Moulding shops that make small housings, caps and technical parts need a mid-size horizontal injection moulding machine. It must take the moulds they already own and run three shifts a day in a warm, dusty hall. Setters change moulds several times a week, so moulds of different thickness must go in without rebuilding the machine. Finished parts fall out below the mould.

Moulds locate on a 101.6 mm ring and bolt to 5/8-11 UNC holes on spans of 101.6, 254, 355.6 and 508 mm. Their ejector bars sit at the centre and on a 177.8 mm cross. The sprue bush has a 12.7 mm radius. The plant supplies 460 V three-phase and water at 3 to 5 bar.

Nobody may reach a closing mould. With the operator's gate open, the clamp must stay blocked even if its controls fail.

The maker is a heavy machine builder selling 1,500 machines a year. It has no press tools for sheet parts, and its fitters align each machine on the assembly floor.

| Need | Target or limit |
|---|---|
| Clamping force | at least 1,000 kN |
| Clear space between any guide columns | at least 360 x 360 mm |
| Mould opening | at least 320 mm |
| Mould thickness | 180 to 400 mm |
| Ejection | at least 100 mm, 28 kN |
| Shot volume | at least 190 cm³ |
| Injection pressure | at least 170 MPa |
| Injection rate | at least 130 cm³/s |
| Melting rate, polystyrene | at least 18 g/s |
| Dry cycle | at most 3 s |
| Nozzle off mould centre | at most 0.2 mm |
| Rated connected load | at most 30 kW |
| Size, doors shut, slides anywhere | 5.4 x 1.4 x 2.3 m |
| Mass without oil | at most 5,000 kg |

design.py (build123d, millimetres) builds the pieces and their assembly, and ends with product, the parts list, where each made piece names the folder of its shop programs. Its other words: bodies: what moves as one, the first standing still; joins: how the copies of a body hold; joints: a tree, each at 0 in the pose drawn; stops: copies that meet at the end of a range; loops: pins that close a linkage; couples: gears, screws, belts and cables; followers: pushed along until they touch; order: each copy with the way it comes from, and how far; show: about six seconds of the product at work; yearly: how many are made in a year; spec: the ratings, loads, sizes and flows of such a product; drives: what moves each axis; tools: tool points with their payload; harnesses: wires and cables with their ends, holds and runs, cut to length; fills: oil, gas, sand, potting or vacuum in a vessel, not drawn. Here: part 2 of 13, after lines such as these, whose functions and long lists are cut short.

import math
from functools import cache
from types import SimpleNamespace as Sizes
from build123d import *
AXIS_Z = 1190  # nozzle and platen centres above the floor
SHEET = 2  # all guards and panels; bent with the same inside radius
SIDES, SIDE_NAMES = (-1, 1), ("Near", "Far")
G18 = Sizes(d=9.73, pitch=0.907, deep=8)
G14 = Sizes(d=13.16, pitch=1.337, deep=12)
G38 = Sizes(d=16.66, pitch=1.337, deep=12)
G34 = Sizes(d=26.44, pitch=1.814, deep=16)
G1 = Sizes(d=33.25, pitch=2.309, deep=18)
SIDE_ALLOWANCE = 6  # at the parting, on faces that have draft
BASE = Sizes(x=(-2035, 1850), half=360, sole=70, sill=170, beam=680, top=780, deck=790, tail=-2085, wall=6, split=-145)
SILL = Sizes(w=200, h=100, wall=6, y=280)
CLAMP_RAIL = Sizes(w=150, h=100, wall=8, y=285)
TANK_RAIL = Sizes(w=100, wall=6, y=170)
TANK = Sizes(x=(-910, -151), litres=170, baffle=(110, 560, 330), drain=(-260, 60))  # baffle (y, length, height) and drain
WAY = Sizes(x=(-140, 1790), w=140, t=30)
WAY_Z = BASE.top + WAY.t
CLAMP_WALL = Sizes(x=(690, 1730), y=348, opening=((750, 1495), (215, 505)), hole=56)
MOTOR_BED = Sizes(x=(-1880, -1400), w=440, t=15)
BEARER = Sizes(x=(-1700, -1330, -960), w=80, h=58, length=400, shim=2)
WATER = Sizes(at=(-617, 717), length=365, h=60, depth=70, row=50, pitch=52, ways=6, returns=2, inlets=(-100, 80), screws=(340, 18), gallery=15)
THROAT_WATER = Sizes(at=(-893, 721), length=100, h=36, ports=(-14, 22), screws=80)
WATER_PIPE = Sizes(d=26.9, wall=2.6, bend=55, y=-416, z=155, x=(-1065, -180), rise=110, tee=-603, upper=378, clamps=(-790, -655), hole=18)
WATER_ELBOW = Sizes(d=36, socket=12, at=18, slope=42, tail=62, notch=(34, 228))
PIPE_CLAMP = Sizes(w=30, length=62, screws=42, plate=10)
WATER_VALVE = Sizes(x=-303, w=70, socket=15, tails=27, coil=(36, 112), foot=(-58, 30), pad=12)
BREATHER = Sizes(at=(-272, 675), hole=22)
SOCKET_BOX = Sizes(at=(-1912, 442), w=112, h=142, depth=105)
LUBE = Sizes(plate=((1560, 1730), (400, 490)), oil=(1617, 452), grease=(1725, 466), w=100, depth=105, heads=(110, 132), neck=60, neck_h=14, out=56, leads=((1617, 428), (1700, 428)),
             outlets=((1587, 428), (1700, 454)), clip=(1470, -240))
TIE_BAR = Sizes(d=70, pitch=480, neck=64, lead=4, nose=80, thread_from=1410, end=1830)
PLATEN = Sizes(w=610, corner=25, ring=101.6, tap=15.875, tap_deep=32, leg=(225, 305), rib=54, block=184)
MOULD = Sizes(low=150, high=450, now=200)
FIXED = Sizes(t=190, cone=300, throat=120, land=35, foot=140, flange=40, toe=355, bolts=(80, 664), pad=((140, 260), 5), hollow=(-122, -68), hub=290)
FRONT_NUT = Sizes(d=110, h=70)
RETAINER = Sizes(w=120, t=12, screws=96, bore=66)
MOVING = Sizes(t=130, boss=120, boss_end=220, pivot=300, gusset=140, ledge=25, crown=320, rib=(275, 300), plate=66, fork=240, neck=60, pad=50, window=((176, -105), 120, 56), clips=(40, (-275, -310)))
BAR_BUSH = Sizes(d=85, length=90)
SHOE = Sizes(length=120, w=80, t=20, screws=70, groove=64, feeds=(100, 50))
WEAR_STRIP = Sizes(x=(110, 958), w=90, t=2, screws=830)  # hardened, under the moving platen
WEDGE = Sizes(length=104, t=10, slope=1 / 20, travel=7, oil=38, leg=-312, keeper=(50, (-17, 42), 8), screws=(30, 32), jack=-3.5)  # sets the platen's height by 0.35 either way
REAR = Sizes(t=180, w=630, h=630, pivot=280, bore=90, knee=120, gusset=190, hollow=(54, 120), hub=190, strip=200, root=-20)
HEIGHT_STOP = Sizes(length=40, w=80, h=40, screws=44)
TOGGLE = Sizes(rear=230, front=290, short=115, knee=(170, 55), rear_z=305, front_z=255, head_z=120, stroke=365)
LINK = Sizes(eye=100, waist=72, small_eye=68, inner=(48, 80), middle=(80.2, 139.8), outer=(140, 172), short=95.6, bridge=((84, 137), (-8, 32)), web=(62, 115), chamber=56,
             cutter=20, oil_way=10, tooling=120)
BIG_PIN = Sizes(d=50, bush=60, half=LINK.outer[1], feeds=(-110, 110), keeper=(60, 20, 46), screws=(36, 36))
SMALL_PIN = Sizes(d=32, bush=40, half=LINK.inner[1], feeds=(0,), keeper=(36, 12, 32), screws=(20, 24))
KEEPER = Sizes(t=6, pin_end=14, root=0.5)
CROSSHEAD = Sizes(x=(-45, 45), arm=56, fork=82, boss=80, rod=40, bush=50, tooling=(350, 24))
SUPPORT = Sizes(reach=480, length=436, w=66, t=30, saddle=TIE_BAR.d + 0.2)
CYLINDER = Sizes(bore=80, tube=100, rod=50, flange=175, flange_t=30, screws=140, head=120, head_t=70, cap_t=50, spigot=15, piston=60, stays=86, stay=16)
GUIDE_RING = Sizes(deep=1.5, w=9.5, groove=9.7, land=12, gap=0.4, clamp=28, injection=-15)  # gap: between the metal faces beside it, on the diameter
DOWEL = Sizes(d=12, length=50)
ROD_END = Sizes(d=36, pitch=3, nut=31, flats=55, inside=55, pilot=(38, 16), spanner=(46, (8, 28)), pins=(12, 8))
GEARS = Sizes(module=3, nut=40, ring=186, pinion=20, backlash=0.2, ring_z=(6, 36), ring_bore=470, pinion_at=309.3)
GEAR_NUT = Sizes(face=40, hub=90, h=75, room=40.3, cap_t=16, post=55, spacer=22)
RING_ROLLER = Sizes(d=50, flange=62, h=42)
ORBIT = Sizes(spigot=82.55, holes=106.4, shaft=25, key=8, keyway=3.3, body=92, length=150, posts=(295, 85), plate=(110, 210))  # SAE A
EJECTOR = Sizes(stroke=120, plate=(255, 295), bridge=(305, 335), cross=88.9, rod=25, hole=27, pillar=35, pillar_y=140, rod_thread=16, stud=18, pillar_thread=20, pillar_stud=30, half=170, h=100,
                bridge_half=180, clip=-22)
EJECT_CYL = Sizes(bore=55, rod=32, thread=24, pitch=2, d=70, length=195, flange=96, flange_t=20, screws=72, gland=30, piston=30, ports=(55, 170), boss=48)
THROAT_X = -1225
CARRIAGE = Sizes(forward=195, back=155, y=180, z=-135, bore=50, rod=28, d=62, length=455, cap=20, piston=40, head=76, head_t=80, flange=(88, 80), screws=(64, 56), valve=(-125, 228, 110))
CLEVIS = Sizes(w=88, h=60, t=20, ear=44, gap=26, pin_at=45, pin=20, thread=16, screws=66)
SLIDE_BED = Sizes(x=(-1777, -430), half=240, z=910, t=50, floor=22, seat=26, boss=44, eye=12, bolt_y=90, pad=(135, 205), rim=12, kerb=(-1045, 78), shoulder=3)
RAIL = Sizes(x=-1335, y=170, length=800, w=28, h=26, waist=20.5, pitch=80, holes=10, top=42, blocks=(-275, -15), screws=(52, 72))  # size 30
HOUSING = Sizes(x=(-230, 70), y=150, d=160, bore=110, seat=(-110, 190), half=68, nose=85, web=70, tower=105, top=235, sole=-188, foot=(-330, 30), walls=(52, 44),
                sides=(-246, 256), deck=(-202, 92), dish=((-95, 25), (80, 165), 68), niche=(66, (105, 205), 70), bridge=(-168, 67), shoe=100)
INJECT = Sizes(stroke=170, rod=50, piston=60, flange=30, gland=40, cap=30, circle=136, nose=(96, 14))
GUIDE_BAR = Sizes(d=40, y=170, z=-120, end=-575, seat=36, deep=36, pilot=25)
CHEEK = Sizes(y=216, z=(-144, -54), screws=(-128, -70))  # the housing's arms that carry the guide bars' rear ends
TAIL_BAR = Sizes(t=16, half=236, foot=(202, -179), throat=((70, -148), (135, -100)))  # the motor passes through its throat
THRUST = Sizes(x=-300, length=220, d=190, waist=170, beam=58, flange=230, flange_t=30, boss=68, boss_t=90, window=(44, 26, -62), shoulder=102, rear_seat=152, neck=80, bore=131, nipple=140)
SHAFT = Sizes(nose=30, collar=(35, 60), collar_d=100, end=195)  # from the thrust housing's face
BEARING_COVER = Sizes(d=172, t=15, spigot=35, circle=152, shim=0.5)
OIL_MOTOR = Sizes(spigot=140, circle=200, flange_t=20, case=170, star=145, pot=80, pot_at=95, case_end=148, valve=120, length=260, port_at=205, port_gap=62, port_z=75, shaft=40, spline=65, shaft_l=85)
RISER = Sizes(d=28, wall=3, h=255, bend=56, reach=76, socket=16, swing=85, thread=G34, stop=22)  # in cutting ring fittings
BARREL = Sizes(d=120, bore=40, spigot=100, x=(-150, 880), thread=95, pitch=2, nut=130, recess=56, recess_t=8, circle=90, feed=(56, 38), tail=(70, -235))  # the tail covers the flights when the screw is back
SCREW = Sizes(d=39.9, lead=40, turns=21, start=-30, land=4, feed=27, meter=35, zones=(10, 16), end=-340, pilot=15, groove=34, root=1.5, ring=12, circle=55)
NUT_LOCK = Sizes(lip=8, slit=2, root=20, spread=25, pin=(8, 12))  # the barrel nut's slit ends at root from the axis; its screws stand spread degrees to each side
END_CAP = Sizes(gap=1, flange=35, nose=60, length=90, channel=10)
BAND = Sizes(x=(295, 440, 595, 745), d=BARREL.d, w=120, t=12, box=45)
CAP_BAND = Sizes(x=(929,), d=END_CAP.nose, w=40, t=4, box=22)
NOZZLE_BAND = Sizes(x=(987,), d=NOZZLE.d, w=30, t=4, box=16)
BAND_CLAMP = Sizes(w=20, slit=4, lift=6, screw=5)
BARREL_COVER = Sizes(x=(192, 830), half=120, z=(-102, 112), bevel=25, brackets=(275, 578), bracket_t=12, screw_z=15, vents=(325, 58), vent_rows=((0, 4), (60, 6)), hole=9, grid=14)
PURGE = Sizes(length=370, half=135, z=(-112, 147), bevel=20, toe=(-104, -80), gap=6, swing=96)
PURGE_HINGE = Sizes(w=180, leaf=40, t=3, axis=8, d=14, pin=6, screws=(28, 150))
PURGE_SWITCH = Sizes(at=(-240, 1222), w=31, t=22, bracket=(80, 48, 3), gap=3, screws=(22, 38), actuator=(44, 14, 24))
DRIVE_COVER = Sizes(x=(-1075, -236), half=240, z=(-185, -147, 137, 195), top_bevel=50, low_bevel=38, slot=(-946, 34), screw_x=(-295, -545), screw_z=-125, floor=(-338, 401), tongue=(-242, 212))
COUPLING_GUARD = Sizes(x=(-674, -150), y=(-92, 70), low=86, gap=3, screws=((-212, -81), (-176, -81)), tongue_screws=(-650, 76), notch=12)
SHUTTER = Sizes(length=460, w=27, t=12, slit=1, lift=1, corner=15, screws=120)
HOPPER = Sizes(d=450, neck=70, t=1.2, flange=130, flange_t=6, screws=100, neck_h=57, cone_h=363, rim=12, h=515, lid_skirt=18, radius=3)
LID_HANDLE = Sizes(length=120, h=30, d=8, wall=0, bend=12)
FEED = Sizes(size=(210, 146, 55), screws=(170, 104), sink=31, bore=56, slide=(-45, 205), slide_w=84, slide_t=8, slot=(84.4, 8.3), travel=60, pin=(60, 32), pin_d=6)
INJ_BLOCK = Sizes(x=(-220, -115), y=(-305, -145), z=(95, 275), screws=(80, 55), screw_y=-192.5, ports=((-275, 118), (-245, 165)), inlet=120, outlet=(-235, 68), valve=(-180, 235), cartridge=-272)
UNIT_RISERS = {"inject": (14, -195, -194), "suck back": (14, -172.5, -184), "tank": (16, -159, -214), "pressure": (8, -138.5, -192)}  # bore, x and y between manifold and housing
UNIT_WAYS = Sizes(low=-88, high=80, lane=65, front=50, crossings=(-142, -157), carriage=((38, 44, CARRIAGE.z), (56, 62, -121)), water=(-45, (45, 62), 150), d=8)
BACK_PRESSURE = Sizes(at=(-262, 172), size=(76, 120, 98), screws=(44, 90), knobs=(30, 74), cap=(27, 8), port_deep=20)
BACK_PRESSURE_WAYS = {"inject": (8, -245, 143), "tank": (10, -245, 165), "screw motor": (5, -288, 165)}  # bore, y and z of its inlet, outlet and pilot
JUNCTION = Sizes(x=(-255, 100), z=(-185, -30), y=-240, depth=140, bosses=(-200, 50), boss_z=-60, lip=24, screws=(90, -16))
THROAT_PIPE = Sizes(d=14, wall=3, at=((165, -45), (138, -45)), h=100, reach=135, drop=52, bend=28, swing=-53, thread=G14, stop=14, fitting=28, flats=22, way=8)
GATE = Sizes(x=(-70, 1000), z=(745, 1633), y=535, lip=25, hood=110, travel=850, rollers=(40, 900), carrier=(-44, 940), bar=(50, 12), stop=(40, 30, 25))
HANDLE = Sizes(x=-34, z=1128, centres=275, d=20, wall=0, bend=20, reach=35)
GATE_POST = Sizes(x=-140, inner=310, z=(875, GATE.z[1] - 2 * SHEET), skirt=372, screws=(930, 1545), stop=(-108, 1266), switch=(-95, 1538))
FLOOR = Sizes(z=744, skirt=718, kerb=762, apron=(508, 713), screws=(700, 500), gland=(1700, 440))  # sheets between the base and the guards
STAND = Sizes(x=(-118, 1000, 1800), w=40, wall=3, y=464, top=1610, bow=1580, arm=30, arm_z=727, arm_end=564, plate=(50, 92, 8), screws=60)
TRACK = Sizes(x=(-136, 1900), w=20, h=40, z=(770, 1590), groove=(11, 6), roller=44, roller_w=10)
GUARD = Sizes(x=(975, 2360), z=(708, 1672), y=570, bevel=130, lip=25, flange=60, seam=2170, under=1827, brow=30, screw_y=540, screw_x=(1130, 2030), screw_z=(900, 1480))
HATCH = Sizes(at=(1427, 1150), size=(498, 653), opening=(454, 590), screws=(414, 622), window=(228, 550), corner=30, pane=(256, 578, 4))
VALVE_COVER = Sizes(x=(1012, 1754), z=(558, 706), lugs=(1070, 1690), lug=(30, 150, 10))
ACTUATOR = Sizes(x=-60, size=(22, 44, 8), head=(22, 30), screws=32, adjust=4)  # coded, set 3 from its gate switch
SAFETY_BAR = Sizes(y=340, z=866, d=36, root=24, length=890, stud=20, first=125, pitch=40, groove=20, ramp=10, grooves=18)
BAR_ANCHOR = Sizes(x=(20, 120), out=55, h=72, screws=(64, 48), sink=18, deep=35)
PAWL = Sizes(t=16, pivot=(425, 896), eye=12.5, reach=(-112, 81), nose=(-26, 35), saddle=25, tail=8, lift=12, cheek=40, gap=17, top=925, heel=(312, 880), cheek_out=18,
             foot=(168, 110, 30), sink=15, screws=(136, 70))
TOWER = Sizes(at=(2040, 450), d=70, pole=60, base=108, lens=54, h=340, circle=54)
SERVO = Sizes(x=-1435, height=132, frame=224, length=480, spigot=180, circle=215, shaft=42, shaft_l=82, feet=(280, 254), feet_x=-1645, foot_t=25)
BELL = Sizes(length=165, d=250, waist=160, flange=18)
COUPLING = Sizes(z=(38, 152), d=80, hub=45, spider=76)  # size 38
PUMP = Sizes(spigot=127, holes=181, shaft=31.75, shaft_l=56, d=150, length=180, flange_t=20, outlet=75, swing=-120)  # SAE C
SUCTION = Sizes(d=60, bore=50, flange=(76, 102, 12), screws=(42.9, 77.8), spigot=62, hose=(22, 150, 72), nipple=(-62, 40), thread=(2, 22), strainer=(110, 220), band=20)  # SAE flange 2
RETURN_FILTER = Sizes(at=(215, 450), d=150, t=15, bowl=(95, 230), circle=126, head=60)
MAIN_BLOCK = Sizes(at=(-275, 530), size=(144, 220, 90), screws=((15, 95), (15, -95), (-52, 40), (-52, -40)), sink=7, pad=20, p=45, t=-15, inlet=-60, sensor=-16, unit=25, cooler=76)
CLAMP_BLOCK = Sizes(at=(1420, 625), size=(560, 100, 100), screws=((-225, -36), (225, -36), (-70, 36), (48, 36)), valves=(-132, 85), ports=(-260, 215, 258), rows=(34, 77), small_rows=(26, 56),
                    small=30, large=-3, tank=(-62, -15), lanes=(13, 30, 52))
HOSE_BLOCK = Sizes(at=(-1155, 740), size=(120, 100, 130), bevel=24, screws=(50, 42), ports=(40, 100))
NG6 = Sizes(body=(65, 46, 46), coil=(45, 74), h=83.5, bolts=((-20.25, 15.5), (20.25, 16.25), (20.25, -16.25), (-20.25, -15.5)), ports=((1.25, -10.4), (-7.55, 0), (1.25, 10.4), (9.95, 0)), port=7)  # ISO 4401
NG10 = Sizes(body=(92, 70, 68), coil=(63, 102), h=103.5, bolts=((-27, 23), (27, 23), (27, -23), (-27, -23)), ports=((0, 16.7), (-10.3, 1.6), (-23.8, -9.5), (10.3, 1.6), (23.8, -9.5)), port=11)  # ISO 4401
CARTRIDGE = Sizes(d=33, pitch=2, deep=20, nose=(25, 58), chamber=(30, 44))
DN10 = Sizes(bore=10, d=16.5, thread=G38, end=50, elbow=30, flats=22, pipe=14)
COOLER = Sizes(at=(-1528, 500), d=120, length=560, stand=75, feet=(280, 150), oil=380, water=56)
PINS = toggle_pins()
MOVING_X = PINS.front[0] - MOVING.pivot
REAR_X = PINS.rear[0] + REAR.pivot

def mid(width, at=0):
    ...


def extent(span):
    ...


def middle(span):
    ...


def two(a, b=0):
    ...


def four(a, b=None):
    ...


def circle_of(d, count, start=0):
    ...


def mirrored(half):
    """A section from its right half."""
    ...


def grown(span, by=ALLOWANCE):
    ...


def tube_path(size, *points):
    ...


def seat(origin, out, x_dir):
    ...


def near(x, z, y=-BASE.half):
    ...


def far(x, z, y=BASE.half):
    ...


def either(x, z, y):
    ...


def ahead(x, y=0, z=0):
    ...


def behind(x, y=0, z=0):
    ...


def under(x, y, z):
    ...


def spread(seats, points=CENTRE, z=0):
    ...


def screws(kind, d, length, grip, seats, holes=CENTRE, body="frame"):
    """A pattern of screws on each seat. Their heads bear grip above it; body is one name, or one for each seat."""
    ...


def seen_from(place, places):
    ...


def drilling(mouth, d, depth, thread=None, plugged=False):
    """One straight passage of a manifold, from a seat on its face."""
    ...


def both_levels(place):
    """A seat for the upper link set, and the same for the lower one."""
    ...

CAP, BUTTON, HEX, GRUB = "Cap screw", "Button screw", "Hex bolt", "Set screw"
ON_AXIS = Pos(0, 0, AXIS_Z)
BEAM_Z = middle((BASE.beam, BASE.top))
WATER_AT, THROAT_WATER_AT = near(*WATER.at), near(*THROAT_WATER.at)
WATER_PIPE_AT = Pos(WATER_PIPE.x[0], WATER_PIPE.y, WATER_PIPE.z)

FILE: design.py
WATER_BRANCH_PATH = tube_path(WATER_PIPE, (0, 0, WATER_PIPE.d / 2), (0, 0, WATER_PIPE.upper - WATER_PIPE.z),
                              (WATER_VALVE.x - WATER_VALVE.w / 2 + WATER_VALVE.socket - WATER_PIPE.tee, 0, WATER_PIPE.upper - WATER_PIPE.z))
WATER_ELBOW_AT = WATER_PIPE_AT * Pos(-WATER_ELBOW.at, 0) * Rot(WATER_ELBOW.slope - 90, 0, 0)
WATER_VALVE_PORTS = [ahead(WATER_VALVE.x + WATER_VALVE.w / 2, WATER_PIPE.y, z) for z in mid(WATER_VALVE.tails, WATER_PIPE.upper)]
THROAT_WATER_SCREWS = screws(CAP, 8, 70, WATER.depth - 6, [THROAT_WATER_AT], two(THROAT_WATER.screws))
SILL_FACE = -SILL.y - SILL.w / 2
PIPE_STAND = SILL_FACE - PIPE_CLAMP.plate - WATER_PIPE.y
PIPE_CLAMPS_AT = [near(x, WATER_PIPE.z, SILL_FACE - PIPE_CLAMP.plate) for x in WATER_PIPE.clamps]
PIPE_CLAMP_SCREWS = screws(CAP, 6, 60, 2 * PIPE_STAND, PIPE_CLAMPS_AT, two(0, PIPE_CLAMP.screws))
WATER_VALVE_PAD_AT = near(WATER_VALVE.x, WATER_PIPE.upper)
WATER_VALVE_SCREWS = screws(CAP, 6, 16, 6, spread([WATER_VALVE_PAD_AT], z=WATER_VALVE.pad), [(-22, -48), (22, -48)])
WATER_VALVE_AXIS = -WATER_PIPE.y - BASE.half - WATER_VALVE.pad
BREATHER_SCREWS = screws(CAP, 6, 16, 6, [near(*BREATHER.at)], [(-25, 30), (25, 30)])
SOCKET_SCREWS = screws(CAP, 6, 16, 6, [near(*SOCKET_BOX.at)], [(-30, 82), (30, 82)])
OIL_PUMP_SCREWS = screws(BUTTON, 6, 10, 3, [near(*LUBE.oil)], [(-35, 12), (35, 12)])
GREASE_PUMP_SCREWS = screws(BUTTON, 6, 10, 3, [near(*LUBE.grease)], [(-40, 12), (-8, 12)])

# clamp
BARS = four(TIE_BAR.pitch)
MOVING_AT, REAR_AT, CROSSHEAD_AT = (Pos(x, 0, AXIS_Z) for x in (MOVING_X, REAR_X, PINS.head[0]))
FIXED_BACK = behind(-FIXED.t, 0, AXIS_Z)
REAR_BACK = REAR_AT * ahead(REAR.t)
FIXED_SCREWS = screws(CAP, 20, 65, FIXED.flange, [Pos(-FIXED.foot / 2, 0, WAY_Z)], four(*FIXED.bolts))
PLATEN_DOWELS_AT = spread(FIXED_SCREWS.seats, two(0, FIXED.bolts[1]), -20)  # reamed in once the clamp is aligned
RETAINER_SCREWS = screws(CAP, 10, 100, FRONT_NUT.h + RETAINER.t, spread([FIXED_BACK], BARS), two(RETAINER.screws, RETAINER.screws))
BAR_BUSHES_AT = spread([MOVING_AT * behind(BAR_BUSH.length / 2), MOVING_AT * ahead(MOVING.boss_end - BAR_BUSH.length / 2)], BARS)
SHOE_Z = WAY_Z + SHOE.t - AXIS_Z
WEAR_STRIP_SCREWS = screws(BUTTON, 6, 10, WEAR_STRIP.t, [Pos(middle(WEAR_STRIP.x), s * middle(PLATEN.leg), WAY_Z) for s in SIDES], two(WEAR_STRIP.screws))
WEDGES_AT = [MOVING_AT * Pos(SHOE.length / 2, s * middle(PLATEN.leg), SHOE_Z) for s in SIDES]
SHOE_KEEPERS_AT = [leg * face(x) for leg in WEDGES_AT for face, x in zip((behind, ahead), mid(SHOE.length))]
SHOE_KEEPER_SCREWS = screws(CAP, 8, 20, WEDGE.keeper[2], SHOE_KEEPERS_AT, [(x, WEDGE.screws[1]) for x in mid(WEDGE.screws[0])], "platen")
WEDGE_SCREWS = screws(BUTTON, 6, 25, 25 - (SHOE.length - WEDGE.length) / 2, SHOE_KEEPERS_AT, [(0, WEDGE.jack)], "platen")  # one pushes the wedge, the other locks it
REAR_SHOE_SCREWS = screws(CAP, 8, 20, 8, [REAR_AT * under(REAR.t / 2, s * middle(PLATEN.leg), SHOE_Z) for s in SIDES], two(SHOE.screws), "rear platen")
HEIGHT_RANGE = (MOULD.low - MOULD.now, MOULD.high - MOULD.now)
HEIGHT_STOP_X = (REAR_X + HEIGHT_RANGE[0] - HEIGHT_STOP.length / 2, REAR_X + REAR.t + HEIGHT_RANGE[1] + HEIGHT_STOP.length / 2)
HEIGHT_STOP_SCREWS = screws(CAP, 12, 60, HEIGHT_STOP.h, [Pos(x, s * CLAMP_RAIL.y, WAY_Z) for x in HEIGHT_STOP_X for s in SIDES], two(0, HEIGHT_STOP.screws))


def link_pair(start, end):
    """The upper and lower place of a link: x runs from pin to pin, z along the pins."""
    upper = seat((start[0], 0, start[1]), (0, -1, 0), (end[0] - start[0], 0, end[1] - start[1]))
    return [ON_AXIS * place for place in both_levels(upper)]


def upright(pin):
    return link_pair(pin, (pin[0] + 1, pin[1]))


REAR_LINKS_AT, FRONT_LINKS_AT, SHORT_LINKS_AT = link_pair(PINS.rear, PINS.elbow), link_pair(PINS.elbow, PINS.front), link_pair(PINS.head, PINS.knee)
REAR_LINKS, SHORT_LINKS = ([f"{level} {link} link" for level in ("upper", "lower")] for link in ("rear", "short"))
FRONT_LINKS = [f"{level} front link {k}" for level in ("upper", "lower") for k in (1, 2)]
LINK_PLANES = [Pos(0, 0, s * middle(LINK.middle)) for s in SIDES]
BIG_PINS_AT = [*REAR_LINKS_AT, *spread(REAR_LINKS_AT, [(TOGGLE.rear, 0)]), *upright(PINS.front)]
BIG_PIN_BODIES = [*REAR_LINKS, *REAR_LINKS, "platen", "platen"]
SMALL_PINS_AT = [*spread(REAR_LINKS_AT, [TOGGLE.knee]), *upright(PINS.head)]
SMALL_PIN_BODIES = [*REAR_LINKS, "crosshead", "crosshead"]


def keeper_screws(pin, d, length, places, bodies):
    return screws(CAP, d, length, KEEPER.t, spread(places, z=pin.half), [(s * pin.screws[0] / 2, pin.screws[1]) for s in SIDES], bodies)


BIG_KEEPER_SCREWS = keeper_screws(BIG_PIN, 8, 20, BIG_PINS_AT, BIG_PIN_BODIES)
SMALL_KEEPER_SCREWS = keeper_screws(SMALL_PIN, 6, 16, SMALL_PINS_AT, SMALL_PIN_BODIES)
GUIDE_RODS = two(TIE_BAR.pitch)
SUPPORT_SCREWS = screws(CAP, 16, 55, SUPPORT.t, spread([REAR_AT * behind(-SUPPORT.reach)], GUIDE_RODS), body="rear platen")
GLAND_SCREWS = screws(CAP, 16, 55, CYLINDER.flange_t, [REAR_BACK], four(CYLINDER.screws), "rear platen")
TUBE_LENGTH = TOGGLE.stroke + CYLINDER.piston + 2 * CYLINDER.spigot
TUBE_END = CYLINDER.head_t + TUBE_LENGTH
PISTON_Z = TUBE_END - CYLINDER.spigot - CYLINDER.piston
CLAMP_ROD_LENGTH = REAR_X + REAR.t + PISTON_Z - PINS.head[0] - CROSSHEAD.x[1]
CYLINDER_CAP_AT = REAR_BACK * Pos(0, 0, TUBE_END)
CYLINDER_PORTS = [REAR_BACK * behind(-CYLINDER.head / 2, 0, z) * Rot(0, 0, 90) for z in (CYLINDER.head_t - 18, TUBE_END + CYLINDER.cap_t / 2)]
CAP_DRILLING = drilling(*seen_from(CYLINDER_CAP_AT, CYLINDER_PORTS[1:]), 18, CYLINDER.head / 2, G34)
GLAND_DRILLING = drilling(*seen_from(REAR_BACK, CYLINDER_PORTS[:1]), 18, (CYLINDER.head - CYLINDER.rod) / 2, G34)


def meshed(at, teeth):
    """A gear on the rear platen, turned so that its teeth enter the ring gear's."""
    angle = math.degrees(math.atan2(at[1], at[0]))
    return REAR_BACK * Pos(*at) * Rot(0, 0, angle + 180 + (angle * GEARS.ring % 360 + 180) / teeth)


NUT_BODIES = [f"height nut {k}" for k in (1, 2, 3, 4)]
NUT_CAP_SCREWS = screws(CAP, 12, 80, GEAR_NUT.room + GEAR_NUT.cap_t, [REAR_BACK * Pos(*p) * Rot(0, 0, 90 * k) for k, p in enumerate(BARS)],
                        [(GEAR_NUT.post, GEAR_NUT.post), (-GEAR_NUT.post, GEAR_NUT.post), (GEAR_NUT.post, -GEAR_NUT.post)], "rear platen")
ROLLER_CIRCLE = circle_of(GEARS.ring_bore - RING_ROLLER.d - 0.2, 4)
ROLLER_SCREWS = screws(CAP, 12, 60, RING_ROLLER.h, spread([REAR_BACK], ROLLER_CIRCLE), body="rear platen")
PINION_AT = meshed((GEARS.pinion_at, 0), GEARS.pinion)
ORBIT_Z = GEAR_NUT.room + GEAR_NUT.cap_t
ORBIT_PLATE_AT = REAR_BACK * Pos(GEARS.pinion_at, 0, GEAR_NUT.room)
ORBIT_PLATE_SCREWS = screws(CAP, 12, 80, ORBIT_Z, [REAR_BACK], [(ORBIT.posts[0], s * ORBIT.posts[1]) for s in SIDES], "rear platen")
ORBIT_SCREWS = screws(CAP, 12, 40, 22, spread([ORBIT_PLATE_AT], z=GEAR_NUT.cap_t), two(0, ORBIT.holes), "rear platen")
ORBIT_PORTS = [ORBIT_SCREWS.seats[0] * behind(-52, y, 45) * Rot(0, 0, 90) for y in mid(36)]
PINION_SCREW = screws(GRUB, 6, 8, 0, [PINION_AT * behind(-ORBIT.shaft / 2 - 8, 0, 43.5)], body="height motor")
PILLARS = two(2 * EJECTOR.pillar_y)
EJECTOR_RODS = [(0, 0), *circle_of(2 * EJECTOR.cross, 4)]
BRIDGE_SCREWS = screws(CAP, 16, 55, extent(EJECTOR.bridge), [MOVING_AT * ahead(EJECTOR.bridge[0])], PILLARS, "platen")
EJECT_CYL_SCREWS = screws(CAP, 10, 40, EJECT_CYL.flange_t, [MOVING_AT * ahead(EJECTOR.bridge[1])], four(EJECT_CYL.screws), "platen")
EJECTOR_PORTS = [EJECT_CYL_SCREWS.seats[0] * behind(-EJECT_CYL.boss, 0, z) for z in EJECT_CYL.ports]

# injection unit
UNIT = Pos(THROAT_X, 0, AXIS_Z)
HOUSING_FAR = HOUSING.sides[1] - SIDE_ALLOWANCE
SLIDE_BED_AT = Pos(0, 0, SLIDE_BED.z)
RAIL_Z = SLIDE_BED.z + SLIDE_BED.t
SLIDE_BED_SCREWS = screws(CAP, 16, 55, SLIDE_BED.seat, [Pos(x, 0, SLIDE_BED.z) for x in BEARER.x], two(0, 2 * SLIDE_BED.bolt_y))
BED_DOWELS_AT = spread(SLIDE_BED_SCREWS.seats[::2], z=-28)  # reamed in once the nozzle is centred in the locating ring
RAIL_SCREWS = screws(CAP, 8, 30, RAIL.h - 12, [Pos(RAIL.x, s * RAIL.y, RAIL_Z) for s in SIDES], [((k - (RAIL.holes - 1) / 2) * RAIL.pitch, 0) for k in range(RAIL.holes)])
BLOCKS_AT = [Pos(THROAT_X + x, s * RAIL.y, RAIL_Z) for s in SIDES for x in RAIL.blocks]
BLOCK_SCREWS = screws(CAP, 10, 40, HOUSING.foot[1], spread(BLOCKS_AT, z=RAIL.top), four(*RAIL.screws), "carriage")
RAMS = two(2 * HOUSING.y)
GUIDE_BARS = [(s * GUIDE_BAR.y, GUIDE_BAR.z) for s in SIDES]
PULLERS = [(s * CARRIAGE.y, CARRIAGE.z) for s in SIDES]
RAM_GLAND_SCREWS = screws(CAP, 12, 60, INJECT.flange, spread([UNIT * behind(HOUSING.x[0])], RAMS), circle_of(INJECT.circle, 8, 22.5), "carriage")
RAM_CAP_SCREWS = screws(CAP, 12, 60, INJECT.flange, spread([UNIT * ahead(HOUSING.x[1])], RAMS), circle_of(INJECT.circle, 6, 30), "carriage")
RAM_PISTON_X = HOUSING.x[1] - INJECT.cap - INJECT.piston
PISTONS_AT, PISTON_BODIES = [REAR_BACK * Pos(0, 0, PISTON_Z), *spread([UNIT * ahead(RAM_PISTON_X)], RAMS)], ["crosshead", "ram", "ram"]
PISTON_SCREWS = screws(GRUB, 8, 16, 0, [p * far(0, CYLINDER.piston - GUIDE_RING.land, ROD_END.d / 2 + 16) for p in PISTONS_AT], body=PISTON_BODIES)  # each lies under a wear ring
PULLER_SCREWS = screws(CAP, 10, 40, CARRIAGE.cap, spread([UNIT * ahead(HOUSING.x[1])], PULLERS), four(*CARRIAGE.screws), "carriage")
PULLERS_AT = [place * Rot(0, 0, a) for place, a in zip(PULLER_SCREWS.seats, (0, 180))]
PULLER_PORTS = [place * ahead(CARRIAGE.head / 2, 0, CARRIAGE.length - 25) * Rot(0, 0, -90) for place in PULLERS_AT]
HOUSING_PORTS = [UNIT * ahead(HOUSING.x[1], s * (CARRIAGE.y - CARRIAGE.head / 2 - DN10.elbow), UNIT_WAYS.carriage[1][2]) for s in SIDES]
PULLER_EYE = -FIXED.t - CLEVIS.pin_at - THROAT_X - HOUSING.x[1]
CLEVIS_SCREWS = screws(CAP, 10, 40, CLEVIS.t, spread([FIXED_BACK], PULLERS[::-1]), two(CLEVIS.screws))
THRUST_AT = UNIT * behind(THRUST.x)
OIL_MOTOR_AT = THRUST_AT * Pos(0, 0, THRUST.length)
BEARING_COVER_SCREWS = screws(CAP, 10, 40, BEARING_COVER.t, [UNIT * ahead(THRUST.x)], circle_of(BEARING_COVER.circle, 6, 30), "ram")
OIL_MOTOR_SCREWS = screws(CAP, 12, 40, OIL_MOTOR.flange_t, [OIL_MOTOR_AT], circle_of(OIL_MOTOR.circle, 5, 54), "ram")
MOTOR_PORTS = [UNIT * Pos(THRUST.x - THRUST.length - x, 0, OIL_MOTOR.port_z) * Rot(0, 0, 180 + RISER.swing) for x in mid(OIL_MOTOR.port_gap, OIL_MOTOR.port_at)]
SPLIT_RING_X = THRUST.x + SHAFT.nose
SHAFT_SOCKETS = [(-SHAFT.nose, THRUST.x - SCREW.end), (THRUST.length - OIL_MOTOR.shaft_l - 3, SHAFT.end)]
SPLIT_RING_SCREWS = screws(CAP, 8, 30, SCREW.ring, [UNIT * ahead(SPLIT_RING_X) * Rot(0, 0, a) for a in (90, 270)], circle_of(SCREW.circle, 4, 45)[:2], "screw")
SCREW_FRONT = SCREW.start + SCREW.turns * SCREW.lead
BARREL_NUT = Sizes(at=UNIT * behind(HOUSING.seat[0]), length=HOUSING.seat[0] - BARREL.x[0] - 4, circle=(BARREL.nut + BARREL.thread) / 2)
BARREL_NUT_SCREWS = screws(CAP, 8, 20, NUT_LOCK.lip + NUT_LOCK.slit, spread([BARREL_NUT.at], z=BARREL_NUT.length - NUT_LOCK.lip - NUT_LOCK.slit),
                           [circle_of(BARREL_NUT.circle, 1, s * NUT_LOCK.spread)[0] for s in SIDES], "carriage")
END_CAP_SCREWS = screws(CAP, 12, 60, END_CAP.flange, [UNIT * ahead(BARREL.x[1])], circle_of(BARREL.circle, 8, 22.5), "carriage")  # class 12.9
NOZZLE_X = BARREL.x[1] + END_CAP.length


def band_lug(size):
    """The tapped lug of a heater's clamp."""
    return ahead(-BAND_CLAMP.slit / 2, size.d / 2 + size.t + BAND_CLAMP.lift, size.w / 2)


BAND_SCREWS = screws(CAP, BAND_CLAMP.screw, 20, (BAND_CLAMP.w + BAND_CLAMP.slit) / 2, [UNIT * ahead(x) * band_lug(b) for b in (BAND, CAP_BAND, NOZZLE_BAND) for x in b.x], body="carriage")
BRACKETS_AT = [UNIT * ahead(x) for x in BARREL_COVER.brackets]
BRACKET_SCREWS = screws(GRUB, 8, 16, 0, [UNIT * Pos(x, 0, BARREL.d / 2 + 16) for x in BARREL_COVER.brackets], body="carriage")
BARREL_COVER_SCREWS = screws(BUTTON, 6, 10, SHEET, [UNIT * s for x in BARREL_COVER.brackets for s in either(x, BARREL_COVER.screw_z, BARREL_COVER.half - SHEET)], body="carriage")
TAIL_AT = UNIT * behind(GUIDE_BAR.end)
TAIL_SCREWS = screws(CAP, 8, 30, TAIL_BAR.t, [TAIL_AT], [(s * middle((CHEEK.y, DRIVE_COVER.half - SHEET)), z) for s in SIDES for z in CHEEK.screws], "carriage")
DRIVE_COVER_SCREWS = screws(BUTTON, 6, 10, SHEET, [UNIT * s for x in DRIVE_COVER.screw_x for s in either(x, DRIVE_COVER.screw_z, DRIVE_COVER.half - SHEET)], body="carriage")
COUPLING_GUARD_SCREWS = screws(BUTTON, 6, 10, SHEET, [UNIT * Pos(0, 0, HOUSING.deck[1])], COUPLING_GUARD.screws, "carriage")
TONGUE_SCREWS = screws(BUTTON, 5, 8, SHEET, [UNIT * Pos(COUPLING_GUARD.tongue_screws[0], 0, DRIVE_COVER.z[3] - SHEET)], two(0, COUPLING_GUARD.tongue_screws[1]), "carriage")
SHUTTERS_AT = [UNIT * Pos(THRUST.x - THRUST.length - OIL_MOTOR.port_at, 0, DRIVE_COVER.z[3] + SHUTTER.lift) * Rot(0, 0, a) for a in (0, 180)]
SHUTTER_SCREWS = screws(CAP, 6, 40, SHUTTER.w + SHUTTER.slit, [p * far(SHUTTER.screws / 2, SHUTTER.t / 2, -SHUTTER.slit / 2) for p in SHUTTERS_AT], body="ram")
PURGE_AT = Pos(-FIXED.t, 0, AXIS_Z)
PURGE_HINGE_AT = PURGE_AT * Pos(-PURGE_HINGE.axis, 0, PURGE.z[1] + PURGE_HINGE.axis)
PURGE_SCREWS = screws(BUTTON, 6, 10, PURGE_HINGE.t, [PURGE_HINGE_AT * behind(PURGE_HINGE.axis, 0, PURGE_HINGE.screws[0])], two(PURGE_HINGE.screws[1]))
PURGE_LEAF_SCREWS = screws(BUTTON, 5, 8, PURGE_HINGE.t, [PURGE_HINGE_AT * Pos(-PURGE_HINGE.screws[0], 0, -PURGE_HINGE.axis)], two(0, PURGE_HINGE.screws[1]), "purge guard")
PURGE_BRACKET_AT = Pos(-FIXED.t, -PURGE.half - PURGE_SWITCH.gap, PURGE_SWITCH.at[1])
PURGE_BRACKET_SCREWS = screws(BUTTON, 6, 10, PURGE_SWITCH.bracket[2], [PURGE_BRACKET_AT * behind(0)], [(x, 0) for x in PURGE_SWITCH.screws])
PURGE_SWITCH_SCREWS = screws(BUTTON, 4, 12, 8, [near(*PURGE_SWITCH.at, PURGE_BRACKET_AT.position.Y - PURGE_SWITCH.bracket[2])], two(0, 20))
PURGE_ACTUATOR_SCREWS = screws(CAP, 5, 20, 14, [near(*PURGE_SWITCH.at, -PURGE.half) * Pos(0, (PURGE_SWITCH.w + PURGE_SWITCH.actuator[1]) / 2 + PURGE_SWITCH.gap)],
                               two(ACTUATOR.screws), "purge guard")
FEED_AT = UNIT * Pos(0, 0, HOUSING.top)
HOPPER_AT = FEED_AT * Pos(0, 0, FEED.size[2])
FEED_SCREWS = screws(CAP, 10, 40, FEED.size[2] - FEED.sink, [FEED_AT], four(*FEED.screws), "carriage")
HOPPER_SCREWS = screws(CAP, 8, 20, HOPPER.flange_t, [HOPPER_AT], four(HOPPER.screws), "carriage")
INJ_BLOCK_X = middle(INJ_BLOCK.x)
INJ_BLOCK_AT = UNIT * Pos(INJ_BLOCK_X, middle(INJ_BLOCK.y), INJ_BLOCK.z[0])
INJ_BLOCK_SCREWS = screws(CAP, 10, 180, extent(INJ_BLOCK.z) - 20, [UNIT * Pos(INJ_BLOCK_X, INJ_BLOCK.screw_y, INJ_BLOCK.z[0])], four(*INJ_BLOCK.screws), "carriage")
BACK_PRESSURE_SCREWS = screws(CAP, 8, 70, 58, [UNIT * ahead(INJ_BLOCK.x[1], *BACK_PRESSURE.at)], four(*BACK_PRESSURE.screws), "carriage")
BACK_PRESSURE_PORTS = [UNIT * ahead(INJ_BLOCK.x[1], *at) for _, *at in BACK_PRESSURE_WAYS.values()]
INJ_BLOCK_PORTS = [UNIT * behind(INJ_BLOCK.x[0], *p) for p in INJ_BLOCK.ports]
SUPPLY_PORTS = [UNIT * near(INJ_BLOCK_X, z, y) * Rot(0, 0, 190) for y, z in ((INJ_BLOCK.y[0], INJ_BLOCK.inlet), INJ_BLOCK.outlet)]
SCREW_VALVE_AT = UNIT * Pos(INJ_BLOCK_X, INJ_BLOCK.cartridge, INJ_BLOCK.z[1])
FACE_SEALS_AT = [UNIT * under(x, y, INJ_BLOCK.z[0]) for _, x, y in UNIT_RISERS.values()]
JUNCTION_AT = UNIT * near(middle(JUNCTION.x), middle(JUNCTION.z), JUNCTION.y)
JUNCTION_LID_AT = JUNCTION_AT * Pos(0, 0, JUNCTION.depth)
JUNCTION_SCREWS = screws(BUTTON, 8, 12, SHEET, [UNIT * near(x, JUNCTION.boss_z, JUNCTION.y) for x in JUNCTION.bosses], body="carriage")
JUNCTION_LID_SCREWS = screws(BUTTON, 5, 8, SHEET, [JUNCTION_LID_AT * face(s * (extent(JUNCTION.x) / 2 - SHEET), 0, JUNCTION.screws[1]) for s, face in zip(SIDES, (behind, ahead))],
                             two(JUNCTION.screws[0]), "carriage")
THROAT_PIPES_AT = [UNIT * Pos(*p, HOUSING.nose) * Rot(0, 0, THROAT_PIPE.swing) for p in THROAT_PIPE.at]
THROAT_PIPE_PATH = tube_path(THROAT_PIPE, (0, 0, THROAT_PIPE.stop), (0, 0, THROAT_PIPE.h), (THROAT_PIPE.reach, 0, THROAT_PIPE.h), (THROAT_PIPE.reach, 0, THROAT_PIPE.h - THROAT_PIPE.drop))
MOTOR_PIPE_PATH = tube_path(RISER, (0, 0, RISER.stop), (0, 0, RISER.h), (RISER.reach, 0, RISER.h))
LID_HANDLE_PATH = tube_path(LID_HANDLE, *[(x, 0, z) for x, z in mirrored([(LID_HANDLE.length / 2, 0), (LID_HANDLE.length / 2, LID_HANDLE.h)])])

# guards
TURN_OVER = Rot(180, 0, 0)
GATES = ("near gate", "far gate")
GATES_AT, GUARDS_AT = ([near(0, 0, s * y) for s in SIDES] for y in (GATE.y, GUARD.y))
STAND_SCREWS = screws(CAP, 8, 20, STAND.plate[2], [s for x in STAND.x for s in either(x, BEAM_Z, BASE.half)], two(0, STAND.screws))
ARMS_AT = [s for x in STAND.x for s in either(x, STAND.arm_z, BASE.half + STAND.plate[2])]
STAND_FOOT = STAND.arm_z + STAND.arm / 2
STANDS_AT = [Pos(x, s * STAND.y, STAND_FOOT) * Rot(0, 0, 90 + 90 * s) for x in STAND.x for s in SIDES]
TRACK_Y = STAND.y + STAND.w / 2
TRACKS_AT = [Pos(0, s * (TRACK_Y + TRACK.w / 2), z) * Rot(a, 0, 0) for s in SIDES for z, a in zip(TRACK.z, (0, 180))]
TRACK_SCREWS = [screws(BUTTON, 6, 25, TRACK.w, [either(x, z, TRACK_Y)[k] for x in STAND.x]) for k in (0, 1) for z in TRACK.z]
GATE_STOP_SCREWS = screws(CAP, 8, 30, 14, either(GATE.x[1] + GATE.travel + 20, TRACK.z[0], TRACK_Y + TRACK.w), two(18))
ROLLER_LIFT = TRACK.h / 2 - TRACK.groove[1] + TRACK.roller / 2
ROLLER_Z = (TRACK.z[0] + ROLLER_LIFT, TRACK.z[1] - ROLLER_LIFT - 0.3)
CARRIER_Y = GATE.y - SHEET - GATE.bar[1]
CARRIERS_AT = [Pos(0, s * (CARRIER_Y + GATE.bar[1] / 2), z) for s in SIDES for z in ROLLER_Z]
GATE_ROLLERS_AT = [face(x, z, s * CARRIER_Y) for s, face in zip(SIDES, (far, near)) for z in ROLLER_Z for x in GATE.rollers]
HANDLES_AT = either(HANDLE.x, HANDLE.z, GATE.y)
HANDLE_SCREWS = screws(BUTTON, 8, 12, SHEET, [h * TURN_OVER for h in HANDLES_AT], two(0, HANDLE.centres), GATES)
GATE_POSTS_AT = [Pos(GATE_POST.x, s * GATE.y, 0) for s in SIDES]
GATE_POST_SCREWS = screws(BUTTON, 6, 10, SHEET, [behind(GATE_POST.x + SHEET, s * STAND.y) for s in SIDES], [(0, z) for z in GATE_POST.screws])
STOP_BUTTONS_AT = either(*GATE_POST.stop, GATE.y)
GATE_SWITCH_SCREWS = screws(CAP, 5, 35, 30, either(*GATE_POST.switch, GATE.y), two(0, 60))

GUARD_SCREWS = screws(BUTTON, 6, 10, SHEET, [under(x, s * GUARD.screw_y, STAND.arm_z - STAND.arm / 2) for s in SIDES for x in STAND.x[1:]], two(0, 26))
FRONT_GUARD_AT = Pos(GATE_POST.x, 0, 0)
GATE_BAY, GUARD_BAY = (grown(span, -STAND.plate[0] / 2 - 1) for span in (STAND.x[:2], STAND.x[1:]))
GATE_FLOORS_AT, GUARD_FLOOR_AT = [Pos(middle(GATE_BAY), 0) * Rot(0, 0, a) for a in (180, 0)], Pos(middle(GUARD_BAY), 0)
GATE_FLOOR_SCREWS = screws(BUTTON, 6, 10, SHEET, either(middle(GATE_BAY), BEAM_Z, BASE.half), two(FLOOR.screws[0]))
GUARD_FLOOR_SCREWS = screws(BUTTON, 6, 10, SHEET, [far(middle(GUARD_BAY), BEAM_Z)], two(FLOOR.screws[1]))
HATCHES_AT = either(*HATCH.at, GUARD.y)
HATCH_SCREWS = screws(BUTTON, 5, 8, SHEET, HATCHES_AT, four(*HATCH.screws))
ROOF_AT = Pos(0, 0, GUARD.z[1])
ROOF_SCREWS = screws(BUTTON, 5, 8, SHEET, [Pos(x, 0, GUARD.z[1] - SHEET) for x in GUARD.screw_x], two(0, 2 * GUARD.screw_y))
GUARD_END_AT = Pos(GUARD.x[1], 0, 0)
GUARD_END_SCREWS = screws(BUTTON, 5, 8, SHEET, [ahead(GUARD.x[1] - SHEET, 0, z) for z in GUARD.screw_z], two(2 * GUARD.screw_y))
VALVE_COVER_AT = near(middle(VALVE_COVER.x), middle(VALVE_COVER.z), -GUARD.y)
LUGS_AT = [Pos(x, -CLAMP_WALL.y - VALVE_COVER.lug[1] / 2, VALVE_COVER.z[0] + SHEET) for x in VALVE_COVER.lugs]
VALVE_COVER_SCREWS = screws(BUTTON, 6, 10, SHEET, [p * TURN_OVER for p in LUGS_AT])
TOWER_SCREWS = screws(BUTTON, 5, 8, 4, [Pos(*TOWER.at, GUARD.z[1])], circle_of(TOWER.circle, 3, 90))
ACTUATOR_SCREWS = screws(BUTTON, 4, 12, ACTUATOR.size[2], either(ACTUATOR.x, GATE_POST.switch[1], GATE.y), two(0, ACTUATOR.screws), GATES)
# the pawl drops into the safety bar as soon as the operator's gate leaves it
ANCHOR_AT = far(MOVING_X + middle(BAR_ANCHOR.x), SAFETY_BAR.z, PLATEN.leg[1])
ANCHOR_SCREWS = screws(CAP, 12, 60, BAR_ANCHOR.out - BAR_ANCHOR.sink, [ANCHOR_AT], four(*BAR_ANCHOR.screws), "platen")
SAFETY_BAR_AT = ahead(MOVING_X + BAR_ANCHOR.x[1], SAFETY_BAR.y, SAFETY_BAR.z)
PAWL_X = MOVING_X + BAR_ANCHOR.x[1] + SAFETY_BAR.first + 6 * SAFETY_BAR.pitch
PAWL_AT = ahead(PAWL_X, *PAWL.pivot)
PAWL_FOOT_SCREWS = screws(CAP, 16, 35, PAWL.foot[2] - PAWL.sink, [Pos(PAWL_X, CLAMP_RAIL.y + (WAY.w - PAWL.foot[1]) / 2, WAY_Z)], four(*PAWL.screws))
PAWL_PIN_AT = PAWL_AT * Pos(0, 0, -DOWEL.length / 2)

# power and control
SERVO_Z = BASE.sill + MOTOR_BED.t
SERVO_AT = ahead(SERVO.x, 0, SERVO_Z + SERVO.height)
PUMP_AT = SERVO_AT * Pos(0, 0, BELL.length)
SERVO_SCREWS = screws(CAP, 12, 40, SERVO.foot_t, [Pos(SERVO.feet_x, 0, SERVO_Z)], four(*SERVO.feet))
BELL_SCREWS = screws(CAP, 12, 40, BELL.flange, [SERVO_AT], circle_of(SERVO.circle, 4, 45))
PUMP_SCREWS = screws(CAP, 16, 35, PUMP.flange_t, [PUMP_AT], two(PUMP.holes))
COUPLING_SCREWS = screws(GRUB, 8, 16, 0, [SERVO_AT * ahead(d / 2 + 3 + 16, 0, z) for d, z in zip((SERVO.shaft, PUMP.shaft), grown(COUPLING.z, -COUPLING.hub / 2))], body="pump rotor")
MAIN_PAD_AT = behind(TANK.x[0] - BASE.wall, *MAIN_BLOCK.at)
MAIN_BLOCK_AT = MAIN_PAD_AT * Pos(0, 0, MAIN_BLOCK.pad)
MAIN_BLOCK_SCREWS = screws(CAP, 10, 100, MAIN_BLOCK.size[2] - MAIN_BLOCK.sink, [MAIN_BLOCK_AT], MAIN_BLOCK.screws)
CLAMP_BLOCK_AT = near(*CLAMP_BLOCK.at, -CLAMP_WALL.y)
CLAMP_BLOCK_SCREWS = screws(CAP, 10, 100, CLAMP_BLOCK.size[2] - 11, [CLAMP_BLOCK_AT], CLAMP_BLOCK.screws)
HOSE_BLOCK_AT = near(*HOSE_BLOCK.at, -TANK_RAIL.y - TANK_RAIL.w / 2)
HOSE_BLOCK_SCREWS = screws(CAP, 10, 130, HOSE_BLOCK.size[2] - 10, [HOSE_BLOCK_AT], four(*HOSE_BLOCK.screws))
HOSE_BLOCK_PORTS = [HOSE_BLOCK_AT * behind(-HOSE_BLOCK.size[0] / 2, 0, z) for z in HOSE_BLOCK.ports]
# large valves: clamp, injection; small valves: carriage, ejector, mould height
NG10_SCREWS = screws(CAP, 6, 40, 30, [CLAMP_BLOCK_AT * Pos(0, 0, CLAMP_BLOCK.size[2]), UNIT * far(*INJ_BLOCK.valve, INJ_BLOCK.y[1])], NG10.bolts, ["frame", "carriage"])
NG6_SCREWS = screws(CAP, 5, 35, 26, [UNIT * Pos(*CARRIAGE.valve), *[CLAMP_BLOCK_AT * far(x, CLAMP_BLOCK.small_rows[1], CLAMP_BLOCK.size[1] / 2) for x in CLAMP_BLOCK.valves]], NG6.bolts, ["carriage", "frame", "frame"])
TO_EJECTOR, TO_CLAMP, TO_ORBIT = ([CLAMP_BLOCK_AT * far(x, row, CLAMP_BLOCK.size[1] / 2) for row in rows]
                                  for x, rows in zip(CLAMP_BLOCK.ports, (CLAMP_BLOCK.small_rows, CLAMP_BLOCK.rows, CLAMP_BLOCK.small_rows)))
COOLER_AT = near(*COOLER.at, BASE.half - BASE.wall)
COOLER_SCREWS = screws(CAP, 8, 20, 14, [COOLER_AT], four(*COOLER.feet))
COOLER_OIL_PORTS = [COOLER_AT * far(COOLER.oil / 2, COOLER.stand, COOLER.stand) * Rot(0, 0, 180), COOLER_AT * Pos(-COOLER.oil / 2, 0, 2 * COOLER.stand)]
COOLER_WATER_PORTS = [COOLER_AT * behind(-COOLER.length / 2, y, COOLER.stand) for y in mid(COOLER.water)]
PUMP_OUTLET = Pos(SERVO.x + BELL.length + PUMP.outlet, 0, SERVO_Z + SERVO.height + PUMP.d / 2) * Rot(0, 0, PUMP.swing)
SUCTION_AT = PUMP_AT * Pos(0, 0, PUMP.length)
SUCTION_SCREWS = screws(CAP, 12, 40, SUCTION.flange[2], [SUCTION_AT], four(*SUCTION.screws))
NIPPLE_AT = ahead(TANK.x[0] - BASE.wall, 0, SERVO_Z + SERVO.height)
FILTER_RING_AT = behind(TANK.x[0] - BASE.wall, *RETURN_FILTER.at)
FILTER_SCREWS = screws(CAP, 8, 30, 17, spread([FILTER_RING_AT], z=RETURN_FILTER.t), circle_of(RETURN_FILTER.circle, 4, 45))
FILTER_PORT = FILTER_SCREWS.seats[0] * Pos(0, 0, RETURN_FILTER.head)


def main_drillings():
    """The pump feeds the pressure gallery; the relief valve opens its head into the tank gallery, which leaves for the cooler."""
    m, (w, h, t) = MAIN_BLOCK, MAIN_BLOCK.size
    side = behind(-w / 2, m.cooler, t / 2)
    return {
        "to clamp": drilling(near(m.p, t / 2, -h / 2), 22, h - CARTRIDGE.nose[1] + 2, G34),
        "from pump": drilling(Pos(m.p, m.inlet, t), 24, t / 2 + 5, G1),
        "sensor": drilling(Pos(m.p, m.sensor, t), 6, t / 2, G14),
        "to unit": drilling(Pos(m.p, m.unit, t), 20, t / 2, G34),
        "relief": drilling(far(m.p, t / 2, h / 2), *CARTRIDGE.chamber, CARTRIDGE),
        "relief seat": drilling(far(m.p, t / 2, h / 2), *CARTRIDGE.nose),
        "relief outlet": drilling(side, 16, w / 2 + m.p),
        "from clamp": drilling(near(m.t, t / 2, -h / 2), 25, h / 2 + m.cooler + 14, G1),
        "from unit": drilling(Pos(m.t, m.unit, t), 22, t / 2, G34),
        "to cooler": drilling(side, 24, w / 2 + m.t, G1),
    }


def clamp_drillings():
    """Pressure and tank galleries serve three valves; each valve's A and B reach a pair of ports on top."""
    c, (w, h, t) = CLAMP_BLOCK, CLAMP_BLOCK.size
    p, a, tank, b, tank_2 = NG10.ports
    small_p, small_a, small_t, small_b = [(-x, c.small_rows[1] + z) for x, z in NG6.ports]
    ejector, height = c.valves

    def down(x, z, d, y, thread=None):
        return drilling(far(x, z, h / 2), d, h / 2 - y + 2, thread)

    def along(end, y, z, d, x):
        return drilling((ahead if end > 0 else behind)(end * w / 2, y, z), d, w / 2 - end * x + 2, G38 if d > 8 else G18, True)

    def back(x, y, d, z, thread=G18):
        return drilling(under(x, y, 0), d, z + 2, thread, thread is G18)

    def front(x, y, d, z, thread=None):
        return drilling(Pos(x, y, t), d, t - z, thread, bool(thread))

    return {
        "P": [back(*p, 16, small_p[1], G34), front(*p, NG10.port, small_p[1]), along(-1, p[1], small_p[1], 12, height + small_p[0]),
              *[down(x + small_p[0], small_p[1], NG6.port, p[1]) for x in c.valves]],
        "T": [back(*c.tank, 22, small_t[1], G1), *[front(*port, NG10.port, small_t[1] - 1) for port in (tank, tank_2)], along(-1, c.tank[1], small_t[1], 14, height + small_t[0]),
              *[down(x + small_t[0], small_t[1], NG6.port, c.tank[1]) for x in c.valves]],
        "clamp open": [front(*a, NG10.port, c.lanes[1]), along(1, c.large, c.lanes[1], 14, a[0] - 5), down(c.ports[1], c.rows[0], 13, c.large, G34)],
        "clamp close": [front(*b, NG10.port, c.lanes[2]), along(1, c.large, c.lanes[2], 14, b[0] - 4), front(c.ports[1], c.large, 12, c.lanes[2], G38), down(c.ports[1], c.rows[1], 13, c.large, G34)],
        "ejector back": [down(ejector + small_a[0], small_a[1], NG6.port, c.small), back(ejector + small_a[0] + 2, c.small, 6, small_a[1]),
                         along(-1, c.small, c.small_rows[0], 8, ejector + small_a[0] + 2), down(c.ports[0], c.small_rows[0], 12, c.small, G38)],
        "ejector out": [down(ejector + small_b[0], small_b[1], NG6.port, c.small), along(-1, c.small, small_b[1], 8, ejector + small_b[0] - 2), down(c.ports[0], small_b[1], 12, c.small, G38)],
        "mould thicker": [down(height + small_a[0], small_a[1], NG6.port, c.small), along(1, c.small, small_a[1], 8, height + small_a[0] + 2), down(c.ports[2], small_a[1], 12, c.small, G38)],
        "mould thinner": [down(height + small_b[0], small_b[1], NG6.port, c.small), back(height + small_b[0] - 2, c.small, 6, small_b[1]), along(1, c.small, c.lanes[0], 8, height + small_b[0] - 2),
                          back(c.ports[2], c.small, 6, c.small_rows[0]), down(c.ports[2], c.small_rows[0], 12, c.small, G38)],
    }


def between(start, end, d, thread=None, plugged=True):
    """A drilling in the injection unit from a point on a face to one inside; a thread at its mouth takes a plug."""
    out = Vector(start) - Vector(end)
    return drilling(UNIT * Plane(start, z_dir=out).location, d, round(out.length + 1, 1), thread, plugged and bool(thread))


def injection_drillings():
    """The manifold feeds the injection valve and the screw motor's cartridge; four risers lead down into the housing.
    The screw motor's pressure opens the seat valve ahead of the back pressure valve, so the inject line is shut off from it unless the screw turns."""
    (rear, front), (outer, inner), (sole, top), x = INJ_BLOCK.x, INJ_BLOCK.y, INJ_BLOCK.z, INJ_BLOCK_X
    p, a, t, b = [(INJ_BLOCK.valve[0] - u, INJ_BLOCK.valve[1] + v) for u, v in NG10.ports[:4]]
    feed, back = INJ_BLOCK.ports
    link, chamber, step = (-178, -238, 195), top - 35, UNIT_RISERS["inject"][1]
    (bleed_d, *bleed), _, (pilot_d, _, pilot) = BACK_PRESSURE_WAYS.values()

    def riser(name, height):
        d, *at = UNIT_RISERS[name]
        return between((*at, sole), (*at, height), d)

    def from_valve(name, port):
        return [between((port[0], inner, port[1]), (port[0], UNIT_RISERS[name][2], port[1]), NG10.port), riser(name, port[1])]

    def to_back_pressure(name, end):
        d, *at = BACK_PRESSURE_WAYS[name]
        return between((front, *at), (end, *at), d)

    tap = UNIT_RISERS["pressure"][1:]
    return {
        "pressure": [drilling(SUPPLY_PORTS[0], 20, INJ_BLOCK.cartridge - outer + 2, G34), drilling(SCREW_VALVE_AT, 18, top - INJ_BLOCK.inlet - 5), drilling(SCREW_VALVE_AT, *CARTRIDGE.nose),
                     between((x - 5, outer, link[2]), (x - 5, *link[1:]), 14, G38), between((*link[:2], top), link, 14, G38), between((p[0], inner, p[1]), (p[0], link[1], p[1]), NG10.port),
                     between((front, tap[1], p[1]), (p[0], tap[1], p[1]), UNIT_WAYS.d, G18), riser("pressure", p[1])],
        "screw motor": [drilling(SCREW_VALVE_AT, *CARTRIDGE.chamber, CARTRIDGE), between((rear, feed[0], chamber), (x - 5, feed[0], chamber), 14, G38),
                        between((step, feed[0], sole), (step, feed[0], chamber), 14, G38), drilling(INJ_BLOCK_PORTS[0], 19, step - rear + 2, G34),
                        between((step, outer, pilot), (step, feed[0], pilot), pilot_d + 1, G18), to_back_pressure("screw motor", step)],
        "tank": [*from_valve("tank", t), drilling(INJ_BLOCK_PORTS[1], 16, t[0] - rear + 3, G34), between((t[0] + 2, inner, back[1]), (t[0] + 2, *back), 14, G38), to_back_pressure("tank", t[0])],
        "inject": [*from_valve("inject", b), between((step + 3, inner, bleed[1]), (step + 3, *bleed), bleed_d, G18), to_back_pressure("inject", step + 3)],
        "suck back": from_valve("suck back", a),
    }
